**Kick-off memo: hand-launched fixed-wing surveillance UAV**

Mountain rescue and border services want a small electric camera aircraft that one person can throw from a forest track. They will take 60 a year. Their crews work in pairs from estate cars, far from any runway.

What it must do:
- Fly for 2 hours on one battery. The crews' chargers take 21.6 V lithium-ion packs.
- Weigh 6 kg at take-off. A thrower gives it about 9 m/s, always into at least 3 m/s of wind.
- Land by itself in a clearing 40 m across, ringed by 10 m trees. It must touch down at no more than 6 m/s and fly again the same day.
- Carry the two cameras that the services already buy, one thermal and one for daylight. Each is a block 28 x 28 x 41 mm with a lens of up to 26 mm diameter standing 12 mm ahead of it. They weigh 70 and 75 g.
- Point both cameras together 120° to each side, and from the horizon to straight down.
- Keep its controls, and a safe way down, if the motor's supply fails.

In the field:
- No packed piece is longer than 1.6 m.
- Rigging takes at most one hand tool; changing the battery takes none.
- It works in light rain. In the sun its surfaces get 30 K warmer than the room where it was built.

Cost: aim for 7,000 euros of parts per aircraft without the cameras, and no more than 15,000 euros of tooling for the whole series.

We are a small-batch plastics and light-machining shop. We have no room or people for composite lay-up, and no press for large moulds. Anything that needs either must be bought as standard stock.

Please come back with a layout, the load cases behind it, and a plain list of what it meets and what it doesn't.

**Design reasoning**

**What the throw and the clearing ask**

The throw and the wind give 12 m/s of airspeed. My mass estimate is 6.9 kg, not 6, so I size for 68 N. With 0.78 m² of wing and a lift coefficient of 1.2, it stalls at √(2 × 68 / (1.225 × 0.78 × 1.2)) = 10.9 m/s. That leaves little margin, so the area can't shrink.

A belly landing loses at once. At a glide ratio of 15, clearing a 10 m tree takes 150 m of ground, and we have 40. The aircraft comes down on a parachute, and that landing becomes the main load case. A 1.5 m annular canopy gives 5.3 m/s. The foam belly pad yields 25 mm, so the mean deceleration is 5.3² / (2 × 0.025) = 560 m/s², or 57 g.

**A 3.5 m wing in 1.6 m pieces**

Two halves would each be 1.75 m long, which is too much. Four quarters would fit, but they put a joint at the centre, where bending is greatest. I choose three pieces: a 1,440 mm centre panel and two outer panels at 6° of dihedral.

Each outer panel plugs in with a bent steel tube, 15.875 x 0.7 mm. I estimate 88 N m there in a landing. The section modulus is 121 mm³, so the stress is 730 MPa; 42CrMo4 can be hardened and tempered to yield at 1,100. Two 4 mm pins set the incidence and a thumb screw locks the panel.

The tube's carbon sockets lie in printed nylon ribs. Each rib has a tongue as deep as the spar, bonded to web, caps and skins, so the thin spruce web doesn't take the socket's load alone.

**Skins without a lay-up room**

Laminated skins are out, and injection tools for panels this long would exceed the tooling aim. Vacuum-formed ABS needs only simple tools. It is heavy: 2 × 0.78 m² × 0.95 mm × 1,050 kg/m³ is about 1.6 kg, and that is the main reason for the excess mass.

ABS also expands against the carbon spar. At 80 × 10⁻⁶ per K, 30 K makes 0.24% of strain, and each g of flight load adds about 0.03%. Foam stringers therefore part the skins behind the spar into bays of at most 33 mm, which buckle at about 0.3%.

Bending goes into bought carbon strips, 10 x 2 mm in the centre and 8 x 1.5 mm outboard, on laser-cut spruce webs.

**Keeping propeller and tail off the ground**

The motor sits ahead on a 25 mm carbon tube, which leaves the space behind the wing free for the parachute's cords. The 350 mm propeller turns 178 mm above the pad's underside, so a blade tip clears that level by 3 mm. A fixed blade could strike as the pad yields; these fold back in a glide. Under the parachute nothing holds the lower one folded, so a catch or a level stop must be worked out.

The tail is an upright V on a carbon boom. It needs two panels where a conventional tail needs three. An inverted V would reach 375 × sin 35° = 215 mm below the boom's axis, 37 mm lower than the pad.

**A parachute that needs no motor supply**

The pack stands on a sprung ejector in a smooth well. The spring rate is 0.43 N/mm, and 88 mm of compression gives 38 N. A servo arm holds the ejector, so the lid carries no spring load. The well's wall backs the arm, so both its faces rub, about 10 mm from its axis. With friction of 0.3, release takes about 2 × 38 × 0.3 × 0.01 = 0.23 N m; the servo is rated at 0.25 and stalls at 0.45. The friction is a guess, so the release must be measured.

Two bridle legs, each on its own 6 mm steel pin, hang the aircraft level over its pad. Four M5 bolts join the parachute bay to the pylon and take an estimated 125 N m from the tail. This tips the bay about the pylon's lower edge, 60 mm below the upper pair, so each upper bolt sees 125 / 0.06 / 2 = 1,040 N. Bare nuts would bear on only 26 mm² of nylon each, which makes 40 MPa, and sintered nylon fails at about 48. A 10 mm steel washer therefore lies under each nut, in a wider step of its slot: 1,040 / 55 = 19 MPa. This joint must be load-tested before any flight.

**Hanging the cameras**

One camera sits on each end of a tilt shaft, and the pan axis passes between them. The head hangs under a hood ahead of the pod. At any tilt it stays at least 32 mm above the pad's underside, more than the 25 mm that the pad yields.

Geared servos would bring play into the picture. Both axes use a frameless torque motor on a hollow shaft in two 6802 bearings, with a ring encoder, and the leads pass through the shafts. Taking the whole 0.65 kg at 60 mm from the pan axis, reaching 120°/s in 0.1 s needs 0.65 × 0.06² × 21 = 0.05 N m. The motor gives 0.1, and 0.28 at peak. Tilt has less inertia.

Rubber buffers carry the head, and two shoulder screws catch it in a landing. At the mean deceleration the head pulls with 0.65 × 560 = 364 N. I allow for a peak of 670 N, so webs run along the hood and down the pod's bow.

**Motor and control surfaces**

Launch thrust of 20 N at 12 m/s is 240 W. At 50% propeller efficiency the shaft needs 480 W, which at 6,000 rpm is 0.76 N m. The motor gives 0.7 continuously and 0.95 at peak, enough for a short climb.

At 25 m/s and a hinge-moment coefficient of 0.2, an aileron needs 383 Pa × 0.043 m² × 0.05 m × 0.2 = 0.16 N m, and its servo is rated at 0.4. A ruddervator needs about 0.08 against 0.25. Horns and servo arms are equal in length, so each surface follows its servo one to one.

**Body parts at 60 a year**

Pylon, pod, parachute bay and tail are sintered in PA12. This needs no tools and lets ribs, sockets and cable ways grow in one piece; hollow parts need openings for the powder. Shafts, cups and bezels are turned in aluminium, with each bearing seat bored in the same set-up as its stator bore or spigot. Flat parts are laser-cut. Motors, servos, carbon tubes, bearings and all avionics except the power board are bought.

**Power and leads**

The 17.5 Ah pack feeds two rails. The motor has its own 40 A fuse. Avionics, servos and latch are tapped ahead of it through 15 A, so a blown motor fuse leaves them alive. Wing and tail leads meet in plugs that close as the pieces slide together. Leads into the pod lie in loops longer than its lanyard.

A dead pack would still silence both rails. A second battery of 11.1 V and 0.3 Ah, kept charged from the first, therefore feeds autopilot, sensors, servos and latch. With every servo at its peak they draw 3.8 × 6 + 2.6 = 25 W, or 30 W through converters at 85%, which its 3.3 Wh supply for 400 s. If the pack dies in flight, the autopilot glides toward open ground for at most 2 minutes and then releases the parachute. From 1,000 m the canopy takes 1,000 / 5.3 = 190 s, so the whole way down takes 310 s. The autopilot gives no throttle until this battery is charged.

**Building, rigging and battery**

The spars get their ribs and end fittings first, then the lower skin, stringers and nose strip, and the upper skin last. The pan drive goes into the pod's nose before the link and cameras, while a driver still reaches its screws.

In the field the boom slides in and one M3 screw clamps it. Thumb screws hold the wing. Four quarter-turns release the pod, which hangs on its lanyard while the strapped battery is changed.

**Check against the brief**

- Mass 6 kg: missed, at an estimated 6.9 kg. Plastic skins are the price of having no lay-up. They must give way to wire-cut foam cores under plastic film: 0.78 m² × 15 mm × 30 kg/m³ is 0.35 kg, against 1.6. That makes 6.9 − 1.6 + 0.35 = 5.65 kg before film and glue; these, the stiffness in twist and the socket ribs' hold without hard skins have to be worked out.
- Launch at 12 m/s: to be tested; stall is worked out at 10.9 at sea level, and reaches 12 at about 2,000 m of altitude. Above that it is missed; at 5.65 kg the stall would fall to 9.8 at sea level. The services must name their highest launch site, and say whether a thrower gives 6.9 kg the same 9 m/s.
- Two hours: to be tested. Cruise needs 68 / 15 × 16 = 72 W, or 6 A at 55% efficiency. That uses 12 of 17.5 Ah and leaves 59 W on average for everything else. The avionics rail's 5 A peak can't last.
- 21.6 V pack: met, with six lithium-ion cells in series at 3.6 V.
- Touchdown at 6 m/s: met by calculation for the sink rate up to about 2,500 m of altitude; at sea level it is 5.3 at 6.9 kg. With 3 m/s of wind the speed is √(5.3² + 3²) = 6.1, a miss if drift counts. That is a question for the services; if it does, the canopy must grow. Landing in the clearing and flying again: to be tested, once the release height is worked out.
- Cameras: both fit, with 2 mm ahead of the lens. Pan ±135° and tilt from 20° up to 90° down: met for pointing. A clear view is missed at the ends: at 120° of pan the pod's front corner covers part of the view of the camera nearer to it. The head must hang farther ahead of the pod, and the motor too if the folding blades would strike it; how far follows from the lenses' widest view, and the hood's webs get more load. Looking level ahead, they see through the propeller's disc. This stays open: will the services accept blades in the picture, or look ahead only in a glide, with the blades folded?
- Motor supply failure: met for a blown motor fuse, and by calculation for a dead pack up to 1,000 m above the ground. The second battery lasts 400 s, and the way down takes 310.
- Packed length: met; the longest piece is 1,440 mm.
- Tools: met, one hex key for the boom and none for the battery.
- Light rain: to be tested. Windows and hatch are sealed, but the pod has air openings; if water reaches the gimbal controller, they need baffles.
- 30 K of sun: to be tested. Behind the spar the skins should stay smooth up to about 2 g; the wider bays at the nose rely on their curve. The film-covered cores need a test of their own.
- Cost: not costed; parts and tools need quotes against the 7,000 and 15,000 euros before any order. Wire-cut cores, tool-free printing and bought carbon stock serve both aims.

One more weak spot: the balance point is estimated 112 mm behind the root leading edge, near the aft end of the safe band. It must be checked before the first throw.

The model that follows has neither the foam cores nor the head's new place yet. The foam cores hold up the order for skin tools. The head must move before the first delivery.

design.py (build123d, millimetres) builds the pieces and their assembly, and ends with product, the parts list, where each made piece names the folder of its shop programs. Its other words: bodies: what moves as one, the first standing still; joins: how the copies of a body hold; joints: a tree, each at 0 in the pose drawn; stops: copies that meet at the end of a range; loops: pins that close a linkage; springs: their two ends; cables: drawn only; order: each copy with the way it comes from, and how far; show: about six seconds of the product at work; yearly: how many are made in a year; spec: the ratings, loads, sizes and flows of such a product; drives: what moves each axis; tools: tool points with their payload; balances: it walks, flies, swims or balances. Part 1 of 5:

FILE: design.py
"""Hand-launched fixed-wing surveillance UAV with a V-tail, a folding propeller and a two-camera gimbal.

x runs along the span (left wing at +x), y aft from the root leading edge, z up from the belly pad.
Of paired copies, -1 is the left one and -2 the right one.
"""

import math
from functools import cache

from build123d import *


# ---------------------------------------------------------------- sizes
GLUE, FIT = 0.05, 0.15  # film between bonded faces; room on each side of what goes into a sintered socket

# Wing, in its own frame: origin at the root leading edge, z = 0 on the chord plane
WING_Z, INCIDENCE, DIHEDRAL = 219, 1.5, 6
TE, TE_HALF = 265, 1.2  # straight trailing edge and half its thickness
WING_SHAPE = {1: (0.15, 0.24, 0.155, 0.22), -1: (0.11, 0.013, 0.057, 0.019)}  # flat-bottomed 10% section
JOINT_X, JOINT_LE = 720, 17  # panel joint, and how far the leading edge has swept back there
FLANGE = 1.5  # end ribs show as a band at the joint
CENTRE_END = JOINT_X - FLANGE - 0.1
OUTER_START, OUTER_END = 3.6, 870  # skins of an outer panel, along its own span
OUTER_SWEEP = (46, 40)  # straight and cubic part of the leading edge's sweep
TIP_SPAN, TIP_RISE, TIP_WALL, TIP_SWEEP, TIP_ROUNDING = 165, 18, 0.9, (36, 93), 32  # straight and elliptic part of the tip's sweep
SKIN = {"centre": 1.0, "outer": 0.9}
SKIN_SHEET = {"centre": {1: 1.2, -1: 1.0}, "outer": {1: 1.0, -1: 1.0}}  # before it is drawn
SEAM, BOND = 0.075, 0.5  # half the seam between two skins; adhesive between a skin and a spigot
SPAR_Y, SPAR_TIP_Y = 90, 145
SPAR_SWEEP = math.degrees(math.atan2(SPAR_TIP_Y - SPAR_Y, OUTER_END))
SPARS = {"centre": (10, 2, -706, 706), "outer": (8, 1.5, 14, 858)}  # width, cap thickness, from, to
WEBS = {"centre": 6, "outer": 4}  # flush with the caps' rear edges
CAP_BOND = {"centre": {1: 0.43, -1: 0.16}, "outer": {1: 0.43, -1: 0.28}}  # structural adhesive under the middle of each cap, all along the spar
NOSE_T, NOSE_BOND, NOSE_LAP, NOSE_TILT = 0.5, (0.18, 0.35), 9, 5.5  # strip that laps the leading edge's seam from inside: wall, adhesive at its tip and on its sides, least depth, tilt that gives both sides draft
# Stringers part the skins into bays of 33 at most, which buckle at 0.3% of strain or more; 30 K of sun against the carbon spar makes 0.24%, and each g in flight 0.03%.
STRINGER_T, STRINGER_BOND = 2, {1: 0.1, -1: 0}  # they stand on the lower skin, and the upper one closes on a bead of adhesive
STRINGERS = {"centre": {key: (y, 0, 11.5, 700) for key, y in zip("ABCDE", (55, 129, 161, 195, 230))},
             "outer": {"A": (57, 4.7, 18, 858), "B": (127, 1.7, 18, 560), "C": (159, 0, 18, 858), "D": (185, 0, 18, 858)}}  # y at the root, sweep, from, to
SERVO_NOTCH = (311, 351)  # where two stringers ride on the servo's frame
RIB_T, RIB_HOLE = 4, 8
CENTRE_RIBS, OUTER_RIBS = {"A": (110, 220, 330), "B": (440, 550)}, (230, 460, 680)
CABLE_Y, CABLE_Z = 150, 6
JOINER_D, JOINER_WALL, JOINER_LEG, JOINER_R = 15.875, 0.7, 120, 100  # 5/8 inch tube
SOCKET_D, SOCKET_BORE, SOCKET_L, SOCKET_SET = 18, 16, 120, 4
JOINER_Y, JOINER_Z, COLLAR_WEB = 106, 6.8, (-3.3, 17)
TONGUE, TONGUE_BOND = {"centre": 3.5, "outer": 4.5}, {1: 0.45, -1: 0.3}  # its thickness; adhesive between it and each skin
SOCKET_BAND, SOCKET_CRADLE = 25, 13  # a socket's sleeve is a closed band at each end, and between them a cradle that ends so far behind the spar's middle
PINS, PIN_D, PIN_L = ((48, 6.5), (190, 4.5)), 4, 30  # y and z of the incidence pins
LOCK_X, LOCK_Y, LOCK_Z, LOCK_BOSS = 710, 70, (-6.6, 9), 8  # thumb screw that passes through a panel's tab; from its head to the top of its insert
LOCK_TAB = (16, 12, (-2, 3))  # length, width, z
PLUG = (7, 16, 10)  # each half of a wing connector
SADDLE_PLUG_Z, SADDLE_HOLE = -7, 20
SENSOR_HOLES, SENSOR_HOLE = [(x, 112) for x in (-21, 21)], 28  # the two sensors come out through these, which the saddle hides
SLEEVE_D, SLEEVE_BORE, SLEEVE_FLANGE, SLEEVE_ROOM = 10, 5.5, (16, 1.5), 0.5  # the foot stays clear of the pylon, so that the screw draws the wing onto its saddle
WING_SCREWS = {"front": (52, -13, 32, 40), "rear": (185, -9.5, 24.5, 35)}  # y, sleeve's foot, its length, screw's length
WING_INSERT, WING_INSERT_HOLE = 6.4, 6.3  # under the knurl, which melts into the wall; the flange takes the pull
BLOCK_HALF, FRONT_BLOCK_HALF, TENON, SHOULDER = 8, 11, (11, 11, 7.2, 112), 18.7  # tenon: width, height, z, y of its end; height of its shoulder
ANCHOR_D, ANCHOR_L, ANCHOR_SLOT, ANCHOR_ROOM = 6, 20, 9, 4.3  # each bridle leg is looped round a pin that takes the whole opening shock of 860 N
FRONT_ANCHOR, ANCHOR_HOLE = (71, 8), 14  # y and z in the wing
PROBE_X, PROBE_Z, PROBE_D, PROBE_Y = -625, -12.5, 5, (-48, 52)
HOSE_Y, HOSE_WAY, HOSE_HOLE, WEB_HOLE_X, WEB_HOLE = 62, 110, 8, -580, 7.5

# Ailerons and linkages
HINGE_Y, HINGE_GAP, TAPE_HALF, TAPE_T = 215, 0.5, 8, 0.15
AILERON_SPAN, AILERON_WALL, AILERON_BEVEL = (5.5, 868.5), 0.6, 16
AILERON_FOLD, AILERON_LAP, AILERON_RIB = 0.7, 8, 8  # inner radius of its folds, end of its lap, width of its ribs
AILERON_UP, AILERON_DOWN = 20, 12
CLOSING_T, CLOSING_SPAN = 4, (13, 860)
WING_SERVO = (10, 30, 30, 7, 20)  # thickness, length, height, axis from the near end, arm
SMALL_SERVO = (8, 23.5, 20, 6, 12)
AILERON_SERVO_AT = (345, 160, 4)
SERVO_ROOF = AILERON_SERVO_AT[2] + WING_SERVO[0] / 2 + FIT + 1.4
BAY_AT, BAY_HOLE, COVER_D, COVER_T, COVER_PITCH = (334, 152), 50, 58, 1, 40
COVER_SLOT = (5, 16)
ARM_Z, ARM_T = 1.2, 2  # arm above the servo's case
WIRE_D, WIRE_R, WIRE_TOP, WIRE_END = 2.5, 3.75, 7, -1
PILOT = 1.7  # for 2.2 mm tapping screws

# Tubes and propeller
TUBE_Z, TUBE_D, TUBE_WALL = 178, 25, 1
FRONT_TUBE, BOOM, BOOM_WALL = (-310, 44), (352, 1200), 0.75
MOTOR_Y, MOTOR_D, MOTOR_BELL, MOTOR_SEAT, MOTOR_STUD = -368, 42, 46, 66, 23
MOTOR_PCD, MOTOR_LEAD_R, MOTOR_LEAD_HOLE = 19, 7.5, 8
HOUSING_D, HOUSING_L, HOUSING_END, HOUSING_BORE = 28, 116, 4, 25.1
COLLAR_D, COLLAR_L, COLLAR_SCREW = 32, 44, 78
NUT_Z, NUT_L = (3, 11), 20  # nut block in the front tube, from the tube's axis
FERRULE_D, FERRULE_BORE, FERRULE_L, FERRULE_SET = 23.3, 21.5, 60, 2  # doubles the boom's wall where the bay clamps it
BUNG_L, PRONG = 12, (8, 5.5, 10, 7)  # the boom's two keys: width, from and to the axis, length
PROP_D, PROP_ANGLE, PIVOT_R, BLADE_ROOT, BLADE_FOLD = 350, 12, 28, 8, 90
YOKE = (16, 10, 66)  # along the pivots, along the shaft, over the forks
FORK, FORK_R, FORK_FLOOR, PIVOT_HOLE = 8.2, 1.6, PIVOT_R - 4.05, 3.1
SHAFT_HOLE, DRIVE_PIN_R, DRIVE_PIN_HOLE = 6.1, 5.5, 2.1
BLADE_ROWS = [(7, 7.4, 5.5, 48, 0), (13, 20, 5.2, 48, 2.5), (22, 29, 4.6, 46, 4.5), (38, 32, 3.9, 42, 5), (62, 30, 3.2, 34, 4), (92, 25, 2.5, 26, 3),
              (120, 18, 1.9, 21, 2), (138, 11, 1.4, 19, 1), (PROP_D / 2 - PIVOT_R, 5, 1, 18, 0.5)]  # from the pivot, chord, thickness, pitch angle, lead
SPINNER_D, SPINNER_L, SPINNER_CYL, SPINNER_TIP = 15, 21, 9, 6
SPINNER_THREAD, SPINNER_DRILL, TOMMY = 12.5, 14.5, (2.5, 17.5)

WALL = 1.6
POD_HALF, POD_FRONT, POD_SEAM, POD_REAR, POD_FLOOR, POD_TOP = 50, -72, -50, 240, 38, 139
POD_STERN = [(POD_FLOOR, 207), (54, 211), (70, 221), (84, POD_REAR)]  # z, y
STERN_R, BOW_R = 14, 20
PAD_Y, PAD_CORNER, PAD_EDGE = (-74, 206), 22, 10
PAD_CELL, PAD_CELLS = (64, 56, 24), (-34, 32, 98, 164)  # crush cells
SHOULDER_Z, DECK_Z = 143, 151
PYLON_HALF, PYLON_NOSE, PYLON_TOP, SADDLE_T, SADDLE_RIM = 38, -20, 207, 5, 2.5
HOOD_HALF, HOOD_NOSE, HOOD_R, HOOD_Z, HOOD_FLARE = 30, 28, 8, 116, -58  # its nose: half width, length ahead of the pan axis, corners
HOOD_WEB_X, HOOD_WEB = 24, [(1.2, -132, POD_FLOOR), (2.4, -80, 98)]  # two webs run along the hood and down the bow, thicker where they turn: thickness, front, foot
POD_LIP, POD_TONGUE = (1.5, 6), (3.2, 18, 137.5)  # the nose's lip: thickness, lap; the tub's tongues: thickness, lap, top
AIR_WINDOW = (29, 70, 98)  # in the bulkhead behind each inlet: inner x, top there, top at the wall
KEEPER, KEEPER_SPIGOT, KEEPER_Y, KEEPER_Z = (14, 24, 2), 7, (-34, 208), 125
KEEPER_TURN, KEEPER_PLAY, KEEPER_DRIVE, KEEPER_RING = 90, 0.1, (5, 1.5), (9, 1.5)  # quarter-turns: flats that drive the cam, O-ring that brakes it
CAM_D, CAM_FLATS, CAM_BACK, CAM_PEG, HANGER = 12, 7.5, -8, (2.2, 4.3), (19.4, 9.7, 9)  # peg: diameter, radius; hanger: width, depth, reach below the cam
GIRDER_Z = (131, 148)  # a girder ties each front hanger to the first knee
TUB_RIBS, POD_DROP = (4, 52, 100, 146, 190), 100  # ribs that take the landing from the pad to the pylon; how far the lanyard lets the pod down
FIRST_RIB = (2.4, 100)  # it takes the motor's share, and is so thick from this height up
RIB_TAPER = (47, 132)  # behind the battery the ribs narrow toward the floor: x at the foot, z where it begins
LANYARD_X, LANYARD_Y, LANYARD_Z = -43, (TUB_RIBS[2], TUB_RIBS[1]), (142.5, 131)  # its eyes in a knee and in a rib beside the battery
HATCH_Y, HATCH_Z, HATCH_T, HATCH_R = (22, 200), (153, 204), 1, 3
HATCH_MARGIN, HATCH_SCREW_IN, HATCH_BAYS, HATCH_SEAT, GASKET_T, GASKET_FITTED = (8, 4), 6, 3, 7, 1, 0.7
BUTTON_AT, BUTTON_D, BUTTON_HOLE = (114, 166), 12, 12.2
MAIN_SWITCH_AT = (62, 168)  # in the right wall
TRAY_Z, TRAY_T, TRAY_HALF, TRAY_Y = 172, 1.5, 30, (72, 238)
TRAY_POSTS = [(-25, 105), (25, 105), (-12, 233), (12, 233)]
TRAY_NOTCH, STANDOFF, STANDOFF_D = (17, 118, 138), 8, 4.2
BOARD, BOARD_Y, BOARD_HOLES = (58, 88, 1.6), 184, (49, 79)
PATTERN, RADIO_Y, AUTOPILOT_Y, ESC_Y = 30.5, 96, 196, 105
AUTOPILOT, DAMPER_T, ESC = (34, 50, 13), 3, (26, 42, 10)
CONTROLLER_Z, CONTROLLER_Y = 70, -64
BATTERY, BATTERY_Y, BATTERY_Z = (78, 152, 70), 28, 44
RAIL_X, BATTERY_STRAP, BATTERY_STRAP_Y, BATTERY_STRAP_Z = (24, 27), (20, 1.2), (-12, 68), 41.1  # z: the roof of the slots in the rails
HANDLE, HANDLE_RISE = (15, 0.8), 9
PASS_X, PASS_Z, PASS, AERIAL_WAY, SIDE_WAY = 12, 160, (42, 14), (32, 188), 33.8  # cable ways from the pylon through the bay; the window passes the plugs
BOARD_PLUGS = {"battery": (-10, -38), "drive": (10, -38), "autopilot": (-25, 3), "gimbal": (-25, 24.5), "throttle": (25, -28), "standby": (25, -18.5), "wing": (25, -9), "radio": (25, 9), "arming": (25, 18), "main": (25, 27),
               "tail": (PASS_X, 37.5), "latch": (-PASS_X, 37.5)}  # sockets on the power board
POLE_HALF = 3.6  # XT60 connector
FUSE_PEG, FUSE_PEG_HOLE = (-14.2, -22.4), 2.4  # ATO fuse holder

# Parachute bay
BAY_ROWS = [(345, 38, 82, 207, 5, 16), (366, 33, 92, 205, 10, 18), (386, 25, 124, 201, 13, 18), (400, 16, 160, 195, 14, 14)]  # y, half width, bottom, top, radii
BAY_WALLS, BAY_END = (WALL, 2.2, 3.5, 3.5), 3  # wall across each of these sections, and at the end
BOLT_X, BOLT_Z, BOLT_PAD, BOLT_SPIGOT, NUT_Y = 27, (199, 156), 8, (9, 2), 245  # four M5 hold the bay on the pylon against the tail's 125 N m in a landing
BOLT_SPIGOT_ROOM = (FIT, 0.4, 0.4, 0.4)  # on each side; the first spigot locates the bay
BAY_WINDOW = (40, (92, 204))  # in its front wall, for the nuts, the plugs and the latch servo
PACK, PACK_R, PACK_Y, SPRING_Z = (59, 66), 4, 302, 83.6
WELL_GAP, WELL_WALL = 0.5, 1.2
VENT_D, VENT_PITCH = 10, (42, 46)  # four holes in the well's floor let air in under the ejector, and rain out
SPRING = dict(wire=1.6, outer=27, active_coils=8, free_length=112, fitted_length=24)  # 38 N and 1.7 J, which throw the pack 0.6 m
EJECTOR_T, EJECTOR_SKIRT, EJECTOR_LIP, EJECT, DEPLOY = 2, 21, 7, 80, 60
OVERTRAVEL = 1  # the ejector is pressed so far past its place, onto the spring's cup, while the latch swings in
STOP_TAB, STOP_TAB_X, STOP_SCREW = (6, 4, 5), 22, (2.9, 22, 2.3)  # the ejector's two opposite tabs; the screws that they meet, with their pilot hole
STOP_RIB, STOP_PAD = 4.5, 6  # depth of the rib behind each tab; height of the rubber pad on it
LID_Y, LID_HALF, LID_T, LID_PLUG, LID_GRIP = (266.3, 350), 35, 2, 5, 0.3  # a foam plug grips in the well with 8 N
LATCH_AT, LATCH_TURN = (0, 260, 99.2), 80
REAR_ANCHOR, BRIDLE_WAY = (342.8, 200), (14, 270.5)  # y and z behind the well; x and y where the front leg leaves the lid
CLAMP_AT = (385, 194.5)
AERIAL_AT, AERIAL_L = (342, 192), 88

# Gimbal
PAN_Y, TILT_Z, PAN, TILT = -166, 72, 24, 12
PAN_RANGE, TILT_UP, TILT_DOWN = 135, 20, 90
PAN_DRIVE_Z, TILT_DRIVE_X = 114, -16.5  # rim of each cup
CUP_D, CUP_L, CUP_PCD, CUP_THREAD = 48, 24.5, 44, 7
STATOR_D, STATOR_BORE, STATOR_Z, WINDING_ROOM = 40, 40.05, (5.9, 13.9), 38
BEARING, BEARING_SEAT, BEARING_Z, LIP_D = (15, 24, 5), 24.01, (-3.5, 17.5), 21  # the outer rings slide in H7 seats
CUP_FLOOR, WAVE_WASHER = 18.5, (19.4, 23.6, 0.25, 1)  # preloads the pair: bore, outside, sheet, working height
CAP_T, SPIGOT_D, SPIGOT_H = 4.5, 40, 1.5
LEAD_HOLE, LEAD_R = 4, 16.8
ROTOR_BORE, ROTOR_Z, COLLAR = 17, (5.4, 14.4), (20, 2)
SHAFT_BORE, JOURNAL, SHAFT_END_D = 8.5, 15.005, 14.97  # k5 and f7
HUB_BORE, HUB_D, HUB_L, HUB_FLANGE, HUB_SCREW, HUB_SINK = 15, 21, 9, (24, 1), 5.1, 0.2  # the screw's place from the flange's face, and how deep its head lies
READER_T, READER_PLUG, RING_Z, RING_T = 1.6, 13, 26.7, 2
MOUNT_CORNERS, MOUNT_R = ((34.3, 0), (24.1, 25.5)), 4.5
BUFFERS, BUFFER = [(x, y) for y in (-21, 21) for x in (-21, 21)], 8  # round the pan axis, on which the head's centre of mass lies
SNUBBERS, SNUBBER_L = [(-29.5, 0), (29.5, 0)], 8  # two shoulder screws catch the mount 1.5 below its place in a landing
STOP_R, STOP_PIN, STOP_DEEP, OVERRUN, PEG_HALF = 16, (4, 8), 3, 2, 15  # hard stops lie OVERRUN degrees past each axis's range
LINK_HALF, LINK_R, LINK_CROWN, LINK_TOP, NECK_D, NECK_TOP, NECK_DEEP = 23, 26, 29.5, 103, 42, 108.5, 8
CAMERA_X, CAMERA_HALF, CAMERA_R, CAMERA_FACE, FRONT_T = 58, 23, 33, -33, 3
BALANCE = 8  # the drums' centres lie so far behind the tilt axis, which puts the head's centre of mass on it
CAMERA_BOSS, SHAFT_HALF = (28, 24.5, 38), 36.5  # diameter, from, to
CAMERA_SCREWS, FRONT_PITCH, SHAFT_WINDOW = [(14, -9), (14, 9)], 37, (6, 16.5)
BEZEL_D, BEZEL_L, BEZEL_MOUTH, BEZEL_PCD, BEZEL_THREAD = 40, 6.5, (25, 30), 35.2, 3.8
WINDOW_D, WINDOW_T, WINDOW_SEAT = 30, 2, (30.3, 3.2)

# Tail, in a panel's own frame: x along the panel from the boom's axis, z out of its inner face
TAIL_ANGLE = 35
TAIL_SHAPE = dict.fromkeys((1, -1), (0.171, 0.151, 0.137, 0.142))  # symmetric section
TAIL_ROOT, TAIL_TIP, TAIL_LE, TAIL_TE = 50, 375, 1107, 1325
TAIL_SWEEP, TAIL_TAPER, TAIL_ROUNDING = (132, 55), 0.062, 30  # the leading edge is nearly a quarter ellipse; the trailing edge is straight up to the tip
STUB_TE, TAIL_WALL = 1307, 0.8
TAIL_HINGE, TAIL_HALF, TAIL_TE_HALF, RUDDER_SPAN, RUDDER_BEVEL, RUDDER_THROW = 1255, 4, 0.8, (52, 338), 24, 20
TAIL_SERVO_AT = (62, 1223, 0)
TAIL_ROD, TAIL_PIN = (1180, 6, 15, 165), (1243, 3, 24)  # y, diameter, from, to; y, diameter, length
STRAP, STRAP_AT, STRAP_PITCH = (70, 8, 1), (58, 1163, 6.8), 58
FITTING_D, FITTING_Y = 29, (1108, 1215)

# ---------------------------------------------------------------- frames
CUT = Mode.SUBTRACT
HERE = Location()
WING = Pos(0, 0, WING_Z) * Rot(-INCIDENCE, 0, 0)
PANEL = Pos(JOINT_X, 0, 0) * Rot(0, -DIHEDRAL, 0)  # left outer panel, in the wing
OUTER = WING * PANEL
SPAR_AT = {"centre": Pos(0, SPAR_Y, 0) * Rot(0, 0, -90), "outer": Pos(0, SPAR_Y, 0) * Rot(0, 0, SPAR_SWEEP - 90)}  # own y along the spar, own x forward
WEB_AT = {panel: at * Pos((WEBS[panel] - SPARS[panel][0]) / 2, 0, 0) for panel, at in SPAR_AT.items()}
TAIL_PANEL = Rot(0, -TAIL_ANGLE, 0)
TAIL = Pos(0, 0, TUBE_Z) * TAIL_PANEL
MOTOR = Pos(0, MOTOR_Y, TUBE_Z) * Rot(90, 0, 0)  # own z forward
PROP = Pos(0, MOTOR_Y - MOTOR_SEAT - YOKE[1] / 2, TUBE_Z) * Rot(0, -PROP_ANGLE, 0)
BLADES = [PROP * Rot(0, turn, 0) * Pos(0, 0, PIVOT_R) for turn in (0, 180)]
MOUNT = Pos(0, PAN_Y, PAN_DRIVE_Z)
LINK = Pos(0, PAN_Y, TILT_Z) * Rot(0, 0, PAN)
HEAD = LINK * Rot(TILT, 0, 0)
CAMERAS = [HEAD, HEAD * Rot(0, 180, 0)]
ALONG_X = Rot(0, 90, 0)
TILT_DRIVE = Pos(TILT_DRIVE_X, 0, 0) * ALONG_X
DRIVES = [MOUNT, LINK * TILT_DRIVE]
SHAFTS = [MOUNT * Rot(0, 0, PAN), HEAD * TILT_DRIVE]
DRUM = Pos(CAMERA_X, BALANCE, 0)
FRONT = DRUM * Pos(0, CAMERA_FACE, 0) * Rot(90, 0, 0)  # camera's front plate, own z forward
BOARD_AT = Pos(0, BOARD_Y, TRAY_Z + TRAY_T - STANDOFF) * Rot(0, 180, 0)


def flip(at):
    """The place on the right side that answers to a place on the left."""
    p, r = at.position, at.orientation
    return Location((-p.X, p.Y, p.Z), (r.X, -r.Y, -r.Z))


def both(*places):
    return [side for at in places for side in (at, flip(at))]


def facing(point, way):
    return Location(Plane(point, z_dir=way))


def spot(at, x=0, y=0, z=0):
    return list((at * Pos(x, y, z)).position)


def way(at, x=0, y=0, z=0):
    return list(Vector(spot(at, x, y, z)) - at.position)


def ring_of(diameter, count, start=0):
    turns = [math.radians(start + 360 * k / count) for k in range(count)]
    return [(diameter / 2 * math.cos(a), diameter / 2 * math.sin(a)) for a in turns]


def corners(width, length):
    return [(x * width / 2, y * length / 2) for y in (-1, 1) for x in (-1, 1)]


def about(middle, size):
    return middle - size / 2, middle + size / 2


# ---------------------------------------------------------------- features
def block(x, y, z, mode=Mode.ADD, at=HERE):
    """A box between three pairs of limits."""
    (x0, x1), (y0, y1), (z0, z1) = sorted(x), sorted(y), sorted(z)
    add(Solid.make_box(x1 - x0, y1 - y0, z1 - z0, Plane((x0, y0, z0))).moved(at), mode=mode)


def rod(d, start, end, mode=Mode.ADD, at=HERE):
    """A round boss, or a hole, from one point to another."""
    line = Vector(end) - Vector(start)
    add(Solid.make_cylinder(d / 2, line.length, Plane(start, z_dir=line)).moved(at), mode=mode)


def outline(points, plane=Plane.XY):
    """A flat face through points (u, v), or (u, v, corner radius)."""
    face = Face(Wire.make_polygon([(p[0], p[1], 0) for p in points]))
    for u, v, r in (p for p in points if len(p) == 3):
        face = face.fillet_2d(r, [min(face.vertices(), key=lambda c: math.hypot(c.X - u, c.Y - v))])
    return plane.from_local_coords(face)


def turned(points, mode=Mode.ADD, at=HERE):
    """A body of revolution about z through points (diameter, z)."""
    add(Solid.revolve(outline([(d / 2, z) for d, z in points], Plane.XZ), 360, Axis.Z).moved(at), mode=mode)


def ring(inner, outer, z0, z1, mode=Mode.ADD, at=HERE):
    turned([(inner, z0), (outer, z0), (outer, z1), (inner, z1)], mode, at)


def lead_in(d, point, outward, at=HERE, size=0.5):
    """The chamfer at a bore's mouth."""
    turned([(0, -size), (d, -size), (d + 2 * size, 0), (d + 2 * size, 0.01), (0, 0.01)], CUT, at * facing(point, outward))


def sector(r, x, half, mode=Mode.ADD, at=HERE):
    """Part of a ring about the x axis, half degrees to each side of -y."""
    face = outline([(x[0], -r[0]), (x[1], -r[0]), (x[1], -r[1]), (x[0], -r[1])])
    add(Solid.revolve(face, 2 * half, Axis.X).moved(at * Rot(-half, 0, 0)), mode=mode)


def lofted(faces, ruled=False):
    return Solid.make_loft([face.outer_wire() for face in faces], ruled)


class Foil:
    """An aerofoil across x, from leading edge le to trailing edge te. hinge: (y, height above, height below) that it is scaled to meet."""

    def __init__(self, le, te, shape, blunt, hinge=None, most=2.0, rise=0):
        self.le, self.te, self.shape, self.blunt, self.rise, self.scale = le, te, shape, blunt, rise, {1: 1, -1: 1}
        if hinge:
            y, *heights = hinge
            edge = blunt * (y - le) / (te - le)
            self.scale = {side: min((h - edge) / (self.height(y, side) - edge), most) if le < y else most for side, h in zip((1, -1), heights)}

    def height(self, y, side, inset=0):
        u = max((y - self.le) / (self.te - self.le), 0)
        a, b, c, d = self.shape[side]
        bulge = math.sqrt(u) * (1 - u) * (a * (1 - u) ** 3 + 3 * b * u * (1 - u) ** 2 + 3 * c * u * u * (1 - u) + d * u ** 3)
        return self.scale[side] * (self.te - self.le) * bulge + self.blunt * u - (inset * math.hypot(1, self.slope(y, side)) if inset else 0)

    def slope(self, y, side):
        return (self.height(y + 0.01, side) - self.height(y - 0.01, side)) / 0.02

    def points(self, x, side, inset, end, nose):
        first, last = self.le + nose, end or self.te
        ys = [first + (last - first) * (k / 12) ** 2 for k in range(1, 13)]
        return [Vector(x, first, self.rise), *(Vector(x, y, self.rise + side * self.height(y, side, inset)) for y in ys)]

    def face(self, x, inset=0, end=None, nose=2):
        """The whole section, or the room that lies inset within it, back to y = end."""
        upper, lower = (self.points(x, side, inset, end, nose * inset) for side in (1, -1))
        line = upper[::-1] + lower[1:]
        return Face(Wire([Edge.make_spline(line, parameters=list(range(len(line)))), Edge.make_line(line[-1], line[0])]))

    def half(self, x, side, inset, past):
        """One side's section, run on with draft past the chord plane."""
        line = self.points(x, side, inset, self.te - 1.2 * inset, 1.1 * inset)
        a, b = line[0], line[-1]
        rim = Wire.make_polygon([b, (x, b.Y + past / 10, -side * past), (x, a.Y - past / 10, -side * past), a], close=False)
        return Face(Wire([Edge.make_spline(line, parameters=list(range(len(line)))), *rim.edges()]))


def centre_foil(x):
    return Foil(JOINT_LE * (x / JOINT_X) ** 2, TE, WING_SHAPE, TE_HALF)


HINGE_TOP, HINGE_BOTTOM = (centre_foil(JOINT_X).height(HINGE_Y, side) for side in (1, -1))


def outer_foil(x):
    t = x / OUTER_END
    return Foil(JOINT_LE + OUTER_SWEEP[0] * t + OUTER_SWEEP[1] * t ** 3, TE, WING_SHAPE, TE_HALF, (HINGE_Y, HINGE_TOP, HINGE_BOTTOM))


def tip_foil(x):
    root, t = outer_foil(OUTER_END), (x - OUTER_END) / TIP_SPAN
    bow = 1 - math.sqrt(1 - (0.98 * t) ** 2)
    foil = Foil(root.le + TIP_SWEEP[0] * t + TIP_SWEEP[1] * bow, TE - TIP_ROUNDING * bow ** 2, WING_SHAPE, TE_HALF, rise=TIP_RISE * t ** 3)
    foil.scale = root.scale
    return foil


def crowded(root, tip):
    """Stations that close up toward a rounded tip."""
    return [root + (tip - root) * math.sin(math.radians(6 * k)) / math.sin(math.radians(78)) for k in range(14)]


def tail_foil(x):
    bow = 1 - math.sqrt(1 - ((x - TAIL_ROOT) / (TAIL_TIP - TAIL_ROOT + 3)) ** 2)
    le, te = TAIL_LE + TAIL_SWEEP[0] * bow + TAIL_SWEEP[1] * bow ** 2, TAIL_TE - TAIL_TAPER * (x - TAIL_ROOT) - TAIL_ROUNDING * bow ** 8
    return Foil(le, te, TAIL_SHAPE, TAIL_TE_HALF, (TAIL_HINGE, TAIL_HALF, TAIL_HALF), most=0.7)


FOILS = {"centre": centre_foil, "outer": outer_foil}
SKIN_SPAN = {"centre": (-CENTRE_END, CENTRE_END), "outer": (OUTER_START, OUTER_END)}
NOSE_SPAN = {"centre": (-707, 707), "outer": (15, 858)}


# ---------------------------------------------------------------- wing
def wing_half(panel, side, inset=0, past=1, beyond=10):
    """The body under one skin of a panel, run on beyond its ends."""
    x0, x1 = SKIN_SPAN[panel][0] - beyond, SKIN_SPAN[panel][1] + beyond
    return lofted([FOILS[panel](x).half(x, side, inset, past) for x in (x0 + (x1 - x0) * k / 6 for k in range(7))])


def skin_holes(panel, side):
    """x, y and diameter of the holes in a skin."""
    if panel == "outer":
        return [(*BAY_AT, BAY_HOLE)] if side < 0 else []
    if side > 0:
        return [*((0, y, SLEEVE_FLANGE[0] + 0.5) for y, *_ in WING_SCREWS.values()), (0, FRONT_ANCHOR[0], ANCHOR_HOLE)]
    return [*((0, y, SLEEVE_D + 0.2) for y, *_ in WING_SCREWS.values()), (0, CABLE_Y, SADDLE_HOLE), *((*at, SENSOR_HOLE) for at in SENSOR_HOLES), (PROBE_X, HOSE_Y, HOSE_HOLE),
            *((x, LOCK_Y, LOCK_BOSS + 0.5) for x in (-LOCK_X, LOCK_X))]


@cache
def skin(panel, side):
    with BuildPart() as part:
        add(wing_half(panel, side))
        block(SKIN_SPAN[panel], (-10, TE + 10 if panel == "centre" else HINGE_Y - HINGE_GAP), (side * SEAM, side * 40), Mode.INTERSECT)
        add(wing_half(panel, side, SKIN[panel], 2), mode=CUT)
        for x, y, d in skin_holes(panel, side):
            rod(d, (x, y, -40), (x, y, 40), CUT)
    return part.part


def make_centre_upper_skin():
    return skin("centre", 1)


def make_centre_lower_skin():
    return skin("centre", -1)


def make_left_upper_skin():
    return skin("outer", 1)


def make_left_lower_skin():
    return skin("outer", -1)


def make_right_upper_skin():
    return mirror(make_left_upper_skin(), Plane.YZ)


def make_right_lower_skin():
    return mirror(make_left_lower_skin(), Plane.YZ)


def nose_place(panel):
    """A nose strip's frame: x along the leading edge from end to end, y the way it leaves its tool."""
    (x0, x1), foil = NOSE_SPAN[panel], FOILS[panel]
    sweep = math.degrees(math.atan2(foil(x1).le - foil(x0).le, x1 - x0))
    return Pos(x0, foil(x0).le, 0) * Rot(0, 0, sweep) * Rot(NOSE_TILT, 0, 0)


def nose_body(panel, wall, beyond):
    """The room that a nose strip of that wall leaves within a panel's nose, run on beyond its ends, in the strip's frame."""
    x0, x1 = NOSE_SPAN[panel][0] - beyond, NOSE_SPAN[panel][1] + beyond
    inset, tip = SKIN[panel] + NOSE_BOND[1] + wall, 1.1 * SKIN[panel] + NOSE_BOND[0] + 0.95 * wall
    faces = [FOILS[panel](x).face(x, inset, HINGE_Y, tip / inset) for x in (x0 + (x1 - x0) * k / 6 for k in range(7))]
    return lofted(faces).moved(nose_place(panel).inverse())


def nose_limits(panel):
    return (0, NOSE_SPAN[panel][1] - NOSE_SPAN[panel][0]), (-40, NOSE_LAP), (-30, 30)


@cache
def nose_strip(panel):
    """Bonded into the lower skin first; the upper skin closes on it."""
    with BuildPart() as part:
        add(nose_body(panel, 0, 10))
        block(*nose_limits(panel), Mode.INTERSECT)
        add(nose_body(panel, NOSE_T, 10), mode=CUT)
    return part.part


def make_centre_nose_strip():
    return nose_strip("centre")


def make_left_nose_strip():
    return nose_strip("outer")


def make_right_nose_strip():
    return mirror(make_left_nose_strip(), Plane.YZ)


def skin_line(panel, at, span, side, depth=0):
    """Three points of the arc that runs depth under the inside of a skin, along a spar or stringer."""
    stations = [(t, *spot(at, 0, t)[:2]) for t in (span[0], sum(span) / 2, span[1])]
    return [(t, side * (FOILS[panel](x).height(y, side, SKIN[panel]) - depth)) for t, x, y in stations]


def spar_line(panel, side, depth):
    return skin_line(panel, SPAR_AT[panel], SPARS[panel][2:], side, depth)


def web_lines(panel):
    return [spar_line(panel, side, CAP_BOND[panel][side] + SPARS[panel][1]) for side in (1, -1)]


def strip_face(upper, lower, straight=0.02):
    """The face between two flat arcs of three points each; one that bows less than straight is a line."""
    def edge(points):
        a, middle, b = (Vector(0, *p) for p in points)
        return Edge.make_three_point_arc(a, middle, b) if (middle - (a + b) / 2).length > straight else Edge.make_line(a, b)

    top, bottom = edge(upper), edge(lower[::-1])
    return Face(Wire([top, Edge.make_line(top @ 1, bottom @ 0), bottom, Edge.make_line(bottom @ 1, top @ 0)]))


def spar_layer(upper, lower, width):
    with BuildPart() as part:
        extrude(strip_face(upper, lower), width / 2, (1, 0, 0), both=True)
    return part.part


def make_spar_cap(panel, side):
    return spar_layer(spar_line(panel, side, CAP_BOND[panel][side]), spar_line(panel, side, CAP_BOND[panel][side] + SPARS[panel][1]), SPARS[panel][0])


def make_centre_web():
    width, height, z, _ = TENON
    with BuildPart() as part:
        add(spar_layer(*web_lines("centre"), WEBS["centre"]))
        rod(WEB_HOLE, (-10, WEB_HOLE_X, CABLE_Z), (10, WEB_HOLE_X, CABLE_Z), CUT)
        block((-10, 10), about(0, width + 2 * FIT), about(z, height + 2 * FIT), CUT)
    return part.part


def make_outer_web():
    return spar_layer(*web_lines("outer"), WEBS["outer"])


def stringer_place(panel, key):
    """Own y runs along the stringer."""
    y, sweep, *_ = STRINGERS[panel][key]
    return Pos(0, y, 0) * Rot(0, 0, sweep - 90)


def rib_ends(panel, x):
    """Front and back of the rib behind the spar at x."""
    sweep = math.radians(SPAR_SWEEP) * (panel == "outer")
    return SPAR_Y + x * math.tan(sweep) + SPARS[panel][0] / 2 / math.cos(sweep), STRINGERS["centre"]["E"][0] - STRINGER_T / 2 - FIT if panel == "centre" else HINGE_Y - HINGE_GAP - CLOSING_T


def halving(panel, key, x):
    """y and z of the halving joint between a stringer and the rib at x, if the two cross."""
    y, sweep, start, end = STRINGERS[panel][key]
    y += x * math.tan(math.radians(sweep))
    (front, back), foil = rib_ends(panel, x), FOILS[panel](x)
    return [(y, (foil.height(y, 1) - foil.height(y, -1)) / 2)] if start < x < end and front < y < back else []


def stringer(panel, key):
    """Cut from rigid PMI foam."""
    span = STRINGERS[panel][key][2:]
    ribs = OUTER_RIBS if panel == "outer" else sum(CENTRE_RIBS.values(), ())
    with BuildPart() as part:
        extrude(strip_face(*(skin_line(panel, stringer_place(panel, key), span, side, STRINGER_BOND[side]) for side in (1, -1)), 0.1), STRINGER_T / 2, (1, 0, 0), both=True)
        for x in ribs:
            for _, z in halving(panel, key, x):
                block((-5, 5), about(x, RIB_T + 2 * FIT), (-10, z + FIT), CUT)
        if panel == "outer" and key in "BC":
            block((-5, 5), SERVO_NOTCH, (-10, SERVO_ROOF), CUT)
        if panel == "centre" and key == "B":  # for the sensors' leads
            rod(RIB_HOLE, (-5, 21, 8), (5, 21, 8), CUT)
    return part.part


def make_centre_stringer_a():
    return stringer("centre", "A")


def make_centre_stringer_b():
    return stringer("centre", "B")


def make_centre_stringer_c():
    return stringer("centre", "C")


def make_centre_stringer_d():
    return stringer("centre", "D")


def make_centre_stringer_e():
    return stringer("centre", "E")


def make_outer_stringer_a():
    return stringer("outer", "A")


def make_outer_stringer_b():
    return stringer("outer", "B")


def make_outer_stringer_c():
    return stringer("outer", "C")


def make_outer_stringer_d():
    return stringer("outer", "D")


def rib(panel, x):
    """Cut from rigid PMI foam."""
    foil, (front, back) = FOILS[panel](x), rib_ends(panel, x)
    upper = [(y, foil.height(y, 1, SKIN[panel])) for y in (front, (front + back) / 2, back)]
    lower = [(y, -foil.height(y, -1, SKIN[panel])) for y in (back, front)]
    with BuildPart() as part:
        with BuildSketch(Plane.YZ):
            with BuildLine():
                ThreePointArc(*upper)
                Polyline(upper[2], *lower, upper[0])
            make_face()
            with Locations((CABLE_Y, CABLE_Z), *[(HOSE_WAY, CABLE_Z)] * (panel == "centre")):
                Circle(RIB_HOLE / 2, mode=CUT)
        extrude(amount=RIB_T / 2, both=True)
        for key in STRINGERS[panel]:
            for y, z in halving(panel, key, x):
                block((-5, 5), about(y, STRINGER_T + 2 * FIT), (z - FIT, 25), CUT)
    return part.part


def make_centre_rib_a():
    return rib("centre", CENTRE_RIBS["A"][1])


def make_centre_rib_b():
    return rib("centre", sum(CENTRE_RIBS["B"]) / 2)


def make_outer_rib_a():
    return rib("outer", OUTER_RIBS[0])


def make_outer_rib_b():
    return rib("outer", OUTER_RIBS[1])


def make_outer_rib_c():
    return rib("outer", OUTER_RIBS[2])


CLOSING_Y = HINGE_Y - HINGE_GAP - CLOSING_T / 2
CLOSING_Z = [side * outer_foil(0).height(CLOSING_Y, side, SKIN["outer"]) for side in (-1, 1)]


def make_closing_web():
    with BuildPart() as part:
        block(about(0, CLOSING_SPAN[1] - CLOSING_SPAN[0]), about(0, CLOSING_T), CLOSING_Z)
    return part.part


def saddle_block(which, half, y0, y1):
    """Stands on the lower skin; a wing screw's sleeve bears on its boss."""
    y, foot, length, _ = WING_SCREWS[which]
    seat = foot + length - SLEEVE_FLANGE[1]
    extrude(centre_foil(0).face(-half, SKIN["centre"] + FIT, TE - 20), 2 * half, (1, 0, 0))
    extrude(centre_foil(0).face(-half, SKIN["centre"] + FIT, TE - 20).moved(Pos(0, 0, FIT - BOND)), 2 * half, (1, 0, 0), mode=Mode.INTERSECT)
    block((-20, 20), (y0, y1), (-20, 30), Mode.INTERSECT)
    rod(SLEEVE_FLANGE[0] - 0.5, (0, y, 5), (0, y, seat))
    rod(SLEEVE_D + 2 * FIT, (0, y, -20), (0, y, 30), CUT)


def make_front_saddle_block():
    """Its tenon passes through the spar into the rear block; the bridle's front leg is looped round the pin in its pocket."""
    (width, height, z, end), (anchor_y, anchor_z), (front, rear) = TENON, FRONT_ANCHOR, about(SPAR_Y, SPARS["centre"][0])
    reach = ANCHOR_D / 2 + ANCHOR_ROOM
    with BuildPart() as part:
        saddle_block("front", FRONT_BLOCK_HALF, 42, front - GLUE)
        block(about(0, 2 * FRONT_BLOCK_HALF), (front - 1, rear - WEBS["centre"] - GLUE), about(z, SHOULDER))  # between the caps
        block(about(0, width), (front, end), about(z, height))
        chamfer(part.faces().sort_by(Axis.Y)[-1].edges(), 0.8)
        extrude(outline(box_corners(about(anchor_y, 2 * reach), (anchor_z - reach, 30), 5), Plane.YZ), ANCHOR_SLOT / 2, both=True, mode=CUT)
        rod(ANCHOR_D + 2 * FIT, (-ANCHOR_L / 2, *FRONT_ANCHOR), (20, *FRONT_ANCHOR), CUT)
    return part.part


def make_rear_saddle_block():
    width, height, z, end = TENON
    with BuildPart() as part:
        saddle_block("rear", BLOCK_HALF, SPAR_Y + SPARS["centre"][0] / 2 + GLUE, 195)
        block(about(0, width + 2 * FIT), (SPAR_Y, end + 4), about(z, height + 2 * FIT), CUT)
        block((-20, 20), (end + 3, CABLE_Y - 14), (-1, 13.5), CUT)
        block((-20, 20), about(CABLE_Y, PLUG[1] + 4), (SADDLE_PLUG_Z + PLUG[2], 13), CUT)
        block(about(0, PLUG[0] + 2 * FIT), about(CABLE_Y, PLUG[1] + 2 * FIT), (-20, 5), CUT)
    return part.part


def sleeve_profile(which):
    length, d, (flange, thick) = WING_SCREWS[which][2], SLEEVE_D, SLEEVE_FLANGE
    return [(SLEEVE_BORE, 0), (d - 1, 0), (d, 0.5), (d, length - thick), (flange, length - thick), (flange, length - 0.3), (flange - 0.6, length), (SLEEVE_BORE, length)]


def make_front_sleeve():
    with BuildPart() as part:
        turned(sleeve_profile("front"))
    return part.part


def make_rear_sleeve():
    with BuildPart() as part:
        turned(sleeve_profile("rear"))
    return part.part


KINK = Vector(JOINT_X, JOINER_Y, JOINER_Z)
OUTBOARD = Vector(way(PANEL * SPAR_AT["outer"], y=1))
JOINER_BEND = math.degrees(math.acos(OUTBOARD.X))
JOINER_AT = Pos(KINK) * Rot(-math.degrees(math.atan2(OUTBOARD.Y, OUTBOARD.Z)), 0, 0)
SOCKETS = [facing(KINK, (-1, 0, 0)), facing(KINK, OUTBOARD)]
JOINT_PLUG = Pos(JOINT_X, CABLE_Y, CABLE_Z) * ALONG_X


def tongue(panel, span):
    """Takes the socket's load into the spar: it is as deep as the spar, and bonded to the web, both caps and both skins."""
    at = SPAR_AT[panel] * Pos(-SPARS[panel][0] / 2 - GLUE - TONGUE[panel] / 2, 0, 0)
    side_face = strip_face(*(skin_line(panel, at, span, side, TONGUE_BOND[side]) for side in (1, -1)))
    extrude(side_face.moved(at), TONGUE[panel] / 2, way(at, x=1), both=True)


def sleeve_window(panel, span):
    block((-SOCKET_CRADLE, -SOCKET_CRADLE - SOCKET_D), (span[0] + SOCKET_BAND, span[1] - SOCKET_BAND), about(JOINER_Z, 2 * SOCKET_D), CUT, SPAR_AT[panel])


def joint_fittings(socket, direction, at):
    """A sleeve for the joiner's socket, bosses for the pins and a box for the connector, on one side of the panel joint."""
    rod(SOCKET_D + 2.4, (0, 0, 2 + direction), (0, 0, SOCKET_SET + SOCKET_L), at=at * socket)
    for y, z in PINS:
        rod(PIN_D + 4, (JOINT_X + direction, y, z), (JOINT_X + direction * (PIN_L / 2 + 1), y, z), at=at)
    block(about(0, PLUG[0] + 3), about(0, PLUG[1] + 3), (direction, direction * PLUG[2]), at=at * JOINT_PLUG)
    rod(SOCKET_D + 2 * FIT, (0, 0, -8), (0, 0, SOCKET_SET + SOCKET_L + 1), CUT, at * socket)
    for y, z in PINS:
        rod(PIN_D + 2 * FIT, (JOINT_X - 20, y, z), (JOINT_X + 20, y, z), CUT, at)
    block(about(0, PLUG[0] + 2 * FIT), about(0, PLUG[1] + 2 * FIT), (-12, 12), CUT, at * JOINT_PLUG)


@cache
def make_left_end_rib():
    foil, inner = centre_foil(JOINT_X), JOINT_X - FLANGE
    span = (JOINT_X - SOCKET_SET - SOCKET_L, inner)
    (tab_length, tab_width, (tab_low, tab_high)), (head, top) = LOCK_TAB, LOCK_Z
    with BuildPart() as part:
        extrude(foil.face(inner, SKIN["centre"] + BOND, TE - 14), 10, (-1, 0, 0))
        extrude(foil.face(inner, SKIN["centre"] + BOND + 1.2, TE - 30), 10, (-1, 0, 0), mode=CUT)
        extrude(foil.face(inner, 0, TE - 13), FLANGE, (1, 0, 0))
        tongue("centre", span)
        block((JOINT_X - tab_length - 1.5, inner), about(LOCK_Y, tab_width + 3), (tab_low - 2.5, tab_high + 2))  # pocket for the panel's tab
        rod(LOCK_BOSS, (LOCK_X, LOCK_Y, head), (LOCK_X, LOCK_Y, top))
        block((inner - 10, inner), about(JOINER_Y, 10), COLLAR_WEB)
        joint_fittings(SOCKETS[0], -1, HERE)
        sleeve_window("centre", span)
        block((JOINT_X - tab_length - 0.4, JOINT_X + 1), about(LOCK_Y, tab_width + 0.6), (tab_low - 0.3, tab_high + 0.3), CUT)
        rod(3.4, (LOCK_X, LOCK_Y, head), (LOCK_X, LOCK_Y, top), CUT)
        rod(4, (LOCK_X, LOCK_Y, top - 4), (LOCK_X, LOCK_Y, 20), CUT)
    return part.part


@cache
def make_left_root_rib():
    foil, face, span = outer_foil(12), OUTER_START - 0.1, (3, SOCKET_SET + SOCKET_L + 2)
    tab_length, tab_width, (tab_low, tab_high) = LOCK_TAB
    with BuildPart() as part:
        extrude(foil.face(face, SKIN["outer"] + BOND, HINGE_Y - 2), 8.5, (1, 0, 0))
        extrude(foil.face(face, SKIN["outer"] + BOND + 1.2, HINGE_Y - 3.5), 8.5, (1, 0, 0), mode=CUT)
        extrude(outer_foil(OUTER_START).face(face), 6, (-1, 0, 0))
        tongue("outer", span)
        block((face, face + 8.5), about(JOINER_Y, 10), COLLAR_WEB)
        joint_fittings(SOCKETS[1], 1, PANEL.inverse())
        sleeve_window("outer", span)
        block((JOINT_X - 20, JOINT_X + GLUE), (0, TE + 5), (-20, 40), CUT, PANEL.inverse())  # the wedge sets the dihedral
        tab = [(JOINT_X + 1, tab_low), (JOINT_X - tab_length + 1, tab_low), (JOINT_X - tab_length, tab_low + 1), (JOINT_X - tab_length, tab_high - 1), (JOINT_X - tab_length + 1, tab_high), (JOINT_X + 1, tab_high)]
        extrude(outline(tab, Plane.XZ.offset(-LOCK_Y)).moved(PANEL.inverse()), tab_width / 2, both=True)  # the lock screw passes through it
        rod(3.4, (LOCK_X, LOCK_Y, -5), (LOCK_X, LOCK_Y, 5), CUT, PANEL.inverse())
    return part.part


@cache
def make_left_wing_tip():
    root, start = outer_foil(OUTER_END), OUTER_END + 0.1
    stations = crowded(start, OUTER_END + TIP_SPAN)
    with BuildPart() as part:
        add(lofted([tip_foil(x).face(x) for x in stations]))
        add(lofted([tip_foil(x).face(x, TIP_WALL, tip_foil(x).te - 6) for x in [start + 1.5, *stations[1:12]]]), mode=CUT)
        extrude(root.face(start, SKIN["outer"] + BOND, HINGE_Y - 2), 8, (-1, 0, 0))
        extrude(root.face(start + 3, SKIN["outer"] + BOND + 1.1, HINGE_Y - 3.5), 12, (-1, 0, 0), mode=CUT)
    return part.part


def make_right_end_rib():
    return mirror(make_left_end_rib(), Plane.YZ)


def make_right_root_rib():
    return mirror(make_left_root_rib(), Plane.YZ)


def make_right_wing_tip():
    return mirror(make_left_wing_tip(), Plane.YZ)


def make_wing_joiner():
    """The 88 N m of a landing make 730 MPa in it; it yields at 1,100."""
    bend = math.radians(JOINER_BEND)
    with BuildPart() as part:
        with BuildLine(Plane.XZ) as path:
            FilletPolyline((-JOINER_LEG, 0), (0, 0), (JOINER_LEG * math.cos(bend), JOINER_LEG * math.sin(bend)), radius=JOINER_R)
        with BuildSketch(Plane.YZ.offset(-JOINER_LEG)):
            Circle(JOINER_D / 2)
            Circle(JOINER_D / 2 - JOINER_WALL, mode=CUT)
        sweep(path=path.line)
        chamfer([face.outer_wire().edge() for face in part.faces().filter_by(GeomType.PLANE)], 0.4)
    return part.part


def make_probe_mast():
    foil, ys = centre_foil(PROBE_X), (40, 57, 74)
    top = [(y, -foil.height(y, -1) - 2 * GLUE) for y in ys]
    with BuildPart() as part:
        with BuildSketch(Plane.YZ):
            with BuildLine():
                ThreePointArc(*top)
                Polyline(top[2], (ys[2] - 6, PROBE_Z - 4), (ys[0], PROBE_Z - 4), top[0])
            make_face()
        extrude(amount=4.5, both=True)
        rod(PROBE_D + 2 * FIT, (0, 30, PROBE_Z), (0, PROBE_Y[1], PROBE_Z), CUT)
        block((-3.2, 3.2), (PROBE_Y[1], HOSE_Y + 3), (PROBE_Z - 2.6, 0), CUT)  # way for the hoses
    return part.part


# ---------------------------------------------------------------- ailerons and linkages
AILERON_SERVO = Pos(AILERON_SERVO_AT) * ALONG_X
TAIL_SERVO = Pos(TAIL_SERVO_AT) * Rot(0, -90, 0)
AILERON_SLOPE = (HINGE_TOP - TE_HALF) / (TE - HINGE_Y)

AILERON_UNDER = (HINGE_BOTTOM - TE_HALF) / (TE - HINGE_Y)
RUDDER_SLOPE = (TAIL_HALF - TAIL_TE_HALF) / (TAIL_TE - TAIL_HINGE)
TAPE_LIFT = GLUE + TAPE_T / 2  # the hinge lies in the middle of the tape
# From the servo's axis to the hinge, in the servo's frame. Horn and arm are equal and parallel, so the surface follows 1:1.
AILERON_REACH = (AILERON_SERVO_AT[2] - HINGE_TOP - TAPE_LIFT, HINGE_Y - AILERON_SERVO_AT[1])
RUDDER_REACH = (TAIL_HALF + TAPE_LIFT, TAIL_HINGE - TAIL_SERVO_AT[1])
BAY_FOIL = outer_foil(BAY_AT[0])
COVER_AT = Pos(*BAY_AT, -BAY_FOIL.height(BAY_AT[1], -1) - 0.1 - COVER_T / 2) * Rot(-math.degrees(math.atan(BAY_FOIL.slope(BAY_AT[1], -1))), 0, 0)
COVER_SLOT_AT = (AILERON_SERVO_AT[0] + ARM_Z + ARM_T / 2 - BAY_AT[0], AILERON_SERVO_AT[1] - BAY_AT[1])


def aileron_top(y, depth=0):
    """A point that lies depth under the aileron's upper face, as (y, z) from the hinge line on the chord plane."""
    return y, HINGE_TOP - AILERON_SLOPE * y - depth * math.hypot(1, AILERON_SLOPE)


def aileron_under(y, depth=0):
    return y, -HINGE_BOTTOM + AILERON_UNDER * y + depth


def aileron_corners(depth, lap):
    """Trailing edge, heel and nose of the triangle that lies depth within the aileron, and lap under its upper face at the nose."""
    bevel = math.tan(math.radians(AILERON_BEVEL))
    nose = HINGE_GAP + depth * math.hypot(1, bevel)
    tail = (aileron_top(0, depth)[1] - aileron_under(0, depth)[1]) / (AILERON_SLOPE + AILERON_UNDER)
    heel = (nose + bevel * (HINGE_TOP - aileron_under(0, depth)[1])) / (1 + bevel * AILERON_UNDER)
    brow = (nose + bevel * (HINGE_TOP - aileron_top(0, lap)[1])) / (1 - bevel * AILERON_SLOPE)
    return aileron_top(tail, depth), aileron_under(heel, depth), aileron_top(brow, lap)


def aileron_path():
    """The middle of the sheet, from the hinge round to the lap."""
    middle, lap = AILERON_WALL / 2, 1.5 * AILERON_WALL + GLUE
    return [aileron_top(HINGE_GAP, middle), *aileron_corners(middle, lap), aileron_top(AILERON_LAP, lap)]


def make_aileron():
    with BuildPart() as part:
        with BuildSketch(Plane.YZ):
            with BuildLine():
                FilletPolyline(*aileron_path(), radius=AILERON_FOLD + AILERON_WALL / 2)
            trace(line_width=AILERON_WALL)
        extrude(amount=(AILERON_SPAN[1] - AILERON_SPAN[0]) / 2, both=True)
    return part.part


def make_aileron_rib():
    """One closes each end of an aileron, and one backs its horn."""
    depth, lap, step, end = AILERON_WALL + 0.1, 2 * AILERON_WALL + GLUE + 0.1, AILERON_LAP + 0.3, TE - HINGE_Y - 3
    _, heel, brow = aileron_corners(depth, lap)
    section = [aileron_top(step, lap), aileron_top(step, depth), aileron_top(end, depth), aileron_under(end, depth), (*heel, AILERON_FOLD), (*brow, AILERON_FOLD)]
    with BuildPart() as part:
        extrude(outline(section, Plane.YZ), AILERON_RIB / 2, both=True)
    return part.part


def make_hinge_tape(length, ahead, behind):
    under = [(-TAPE_HALF, TAPE_HALF * ahead + GLUE), (0, GLUE), (TAPE_HALF, GLUE - TAPE_HALF * behind)]
    with BuildPart() as part:
        extrude(outline(under + [(y, z + TAPE_T) for y, z in under[::-1]], Plane.YZ), length / 2, both=True)
    return part.part


def horn(eye, start, height, slope, side):
    """A blade on a foot; y is measured from the hinge line. The foot lies on a face of that height and slope, on that side."""
    face = lambda y, lift: (y, side * (height - slope * y + GLUE + lift))
    with BuildPart() as part:
        extrude(outline([face(start, 0), face(start + 17, 0), face(start + 17, 1.2), face(start, 1.2)], Plane.YZ), 7, both=True)
        extrude(outline([face(start, 0.6), face(start + 15, 0.6), (2, eye + 2 * side), (-2, eye - 2 * side)], Plane.YZ), ARM_T / 2, both=True)
        rod(7, (-ARM_T / 2, 0, eye), (ARM_T / 2, 0, eye))
        rod(WIRE_D + 0.2, (-5, 0, eye), (5, 0, eye), CUT)
    return part.part


def make_aileron_horn():
    return horn(HINGE_TOP + TAPE_LIFT - WING_SERVO[4], 4.5, HINGE_BOTTOM, AILERON_UNDER, -1)


def make_ruddervator_horn():
    return horn(TAIL_HALF + TAPE_LIFT + SMALL_SERVO[4], 2, TAIL_HALF, RUDDER_SLOPE, 1)


def pushrod(length):
    with BuildPart() as part:
        with BuildLine(Plane.YZ) as path:
            FilletPolyline((0, WIRE_END), (0, WIRE_TOP), (length, WIRE_TOP), (length, WIRE_END), radius=WIRE_R)
        with BuildSketch(Plane.XY.offset(WIRE_END)):
            Circle(WIRE_D / 2)
        sweep(path=path.line)
    return part.part


def make_aileron_pushrod():
    return pushrod(math.hypot(*AILERON_REACH))


def make_tail_pushrod():
    return pushrod(math.hypot(*RUDDER_REACH))


def pushrod_place(servo, arm, reach):
    return servo * Pos(arm, 0, 0) * Rot(0, 0, -math.degrees(math.atan2(*reach)))


def servo_room(size, grow):
    """Limits of a servo's case in its own frame."""
    thick, length, height, axis, _ = size
    return about(0, thick + 2 * grow), (axis - length - grow, axis + grow), (-height - grow, 0)


@cache
def make_left_servo_frame():
    across, along, up = servo_room(WING_SERVO, FIT)
    x, y, z = AILERON_SERVO_AT
    roof, spar = z + across[1], -SPARS["outer"][0] / 2 - GLUE
    with BuildPart() as part:
        block((across[0] - 1.4, across[1] - 1), (along[0] - 1.5, along[1] + 1.5), (up[0] - 1.5, 0), at=AILERON_SERVO)
        block((x - 29, x - 2), (SPAR_Y + 15, y), (roof, SERVO_ROOF))
        for web in (x - 28, x - 3):
            block(about(web, 2), (SPAR_Y + 15, y + along[0]), (-1, roof))
        block((spar, spar - 2), (x - 30, x + 2), (-1, SERVO_ROOF), at=SPAR_AT["outer"])
        block((spar, 30), (x - 50, x + 20), (-5, 20), CUT, SPAR_AT["outer"])
        for side in (-1, 1):
            rod(5.4, (0, side * COVER_PITCH / 2, COVER_T / 2), (0, side * COVER_PITCH / 2, 11), at=COVER_AT)
            block((-1, 1), (side * 15.5, side * 19), (4, 10), at=COVER_AT)
            rod(PILOT, (0, side * COVER_PITCH / 2, 0), (0, side * COVER_PITCH / 2, 8), CUT, COVER_AT)
        block((across[0], 10), along, (up[0], 1), CUT, AILERON_SERVO)
        block((-2.5, 10), about(AILERON_SERVO_AT[1] - y - 10, 5), (up[0] - 3, up[0] + 1), CUT, AILERON_SERVO)  # way for the lead
    return part.part


def make_right_servo_frame():
    return mirror(make_left_servo_frame(), Plane.YZ)


def make_servo_cover():
    with BuildPart() as part:
        with BuildSketch():
            Circle(COVER_D / 2)
            with Locations(COVER_SLOT_AT):
                RectangleRounded(*COVER_SLOT, 1, mode=CUT)
            with GridLocations(0, COVER_PITCH, 1, 2):
                Circle(1.2, mode=CUT)
        extrude(amount=COVER_T / 2, both=True)
    return part.part


# ---------------------------------------------------------------- tail
ROOT_FOIL = tail_foil(TAIL_ROOT)
BOOM_PLUG = Pos(0, BOOM[0], TUBE_Z) * Rot(-90, 0, 0) * Rot(0, 0, 90)
STRAP_SCREWS = [Pos(STRAP_AT) * Pos(side * STRAP_PITCH / 2, 0, 0) for side in (-1, 1)]
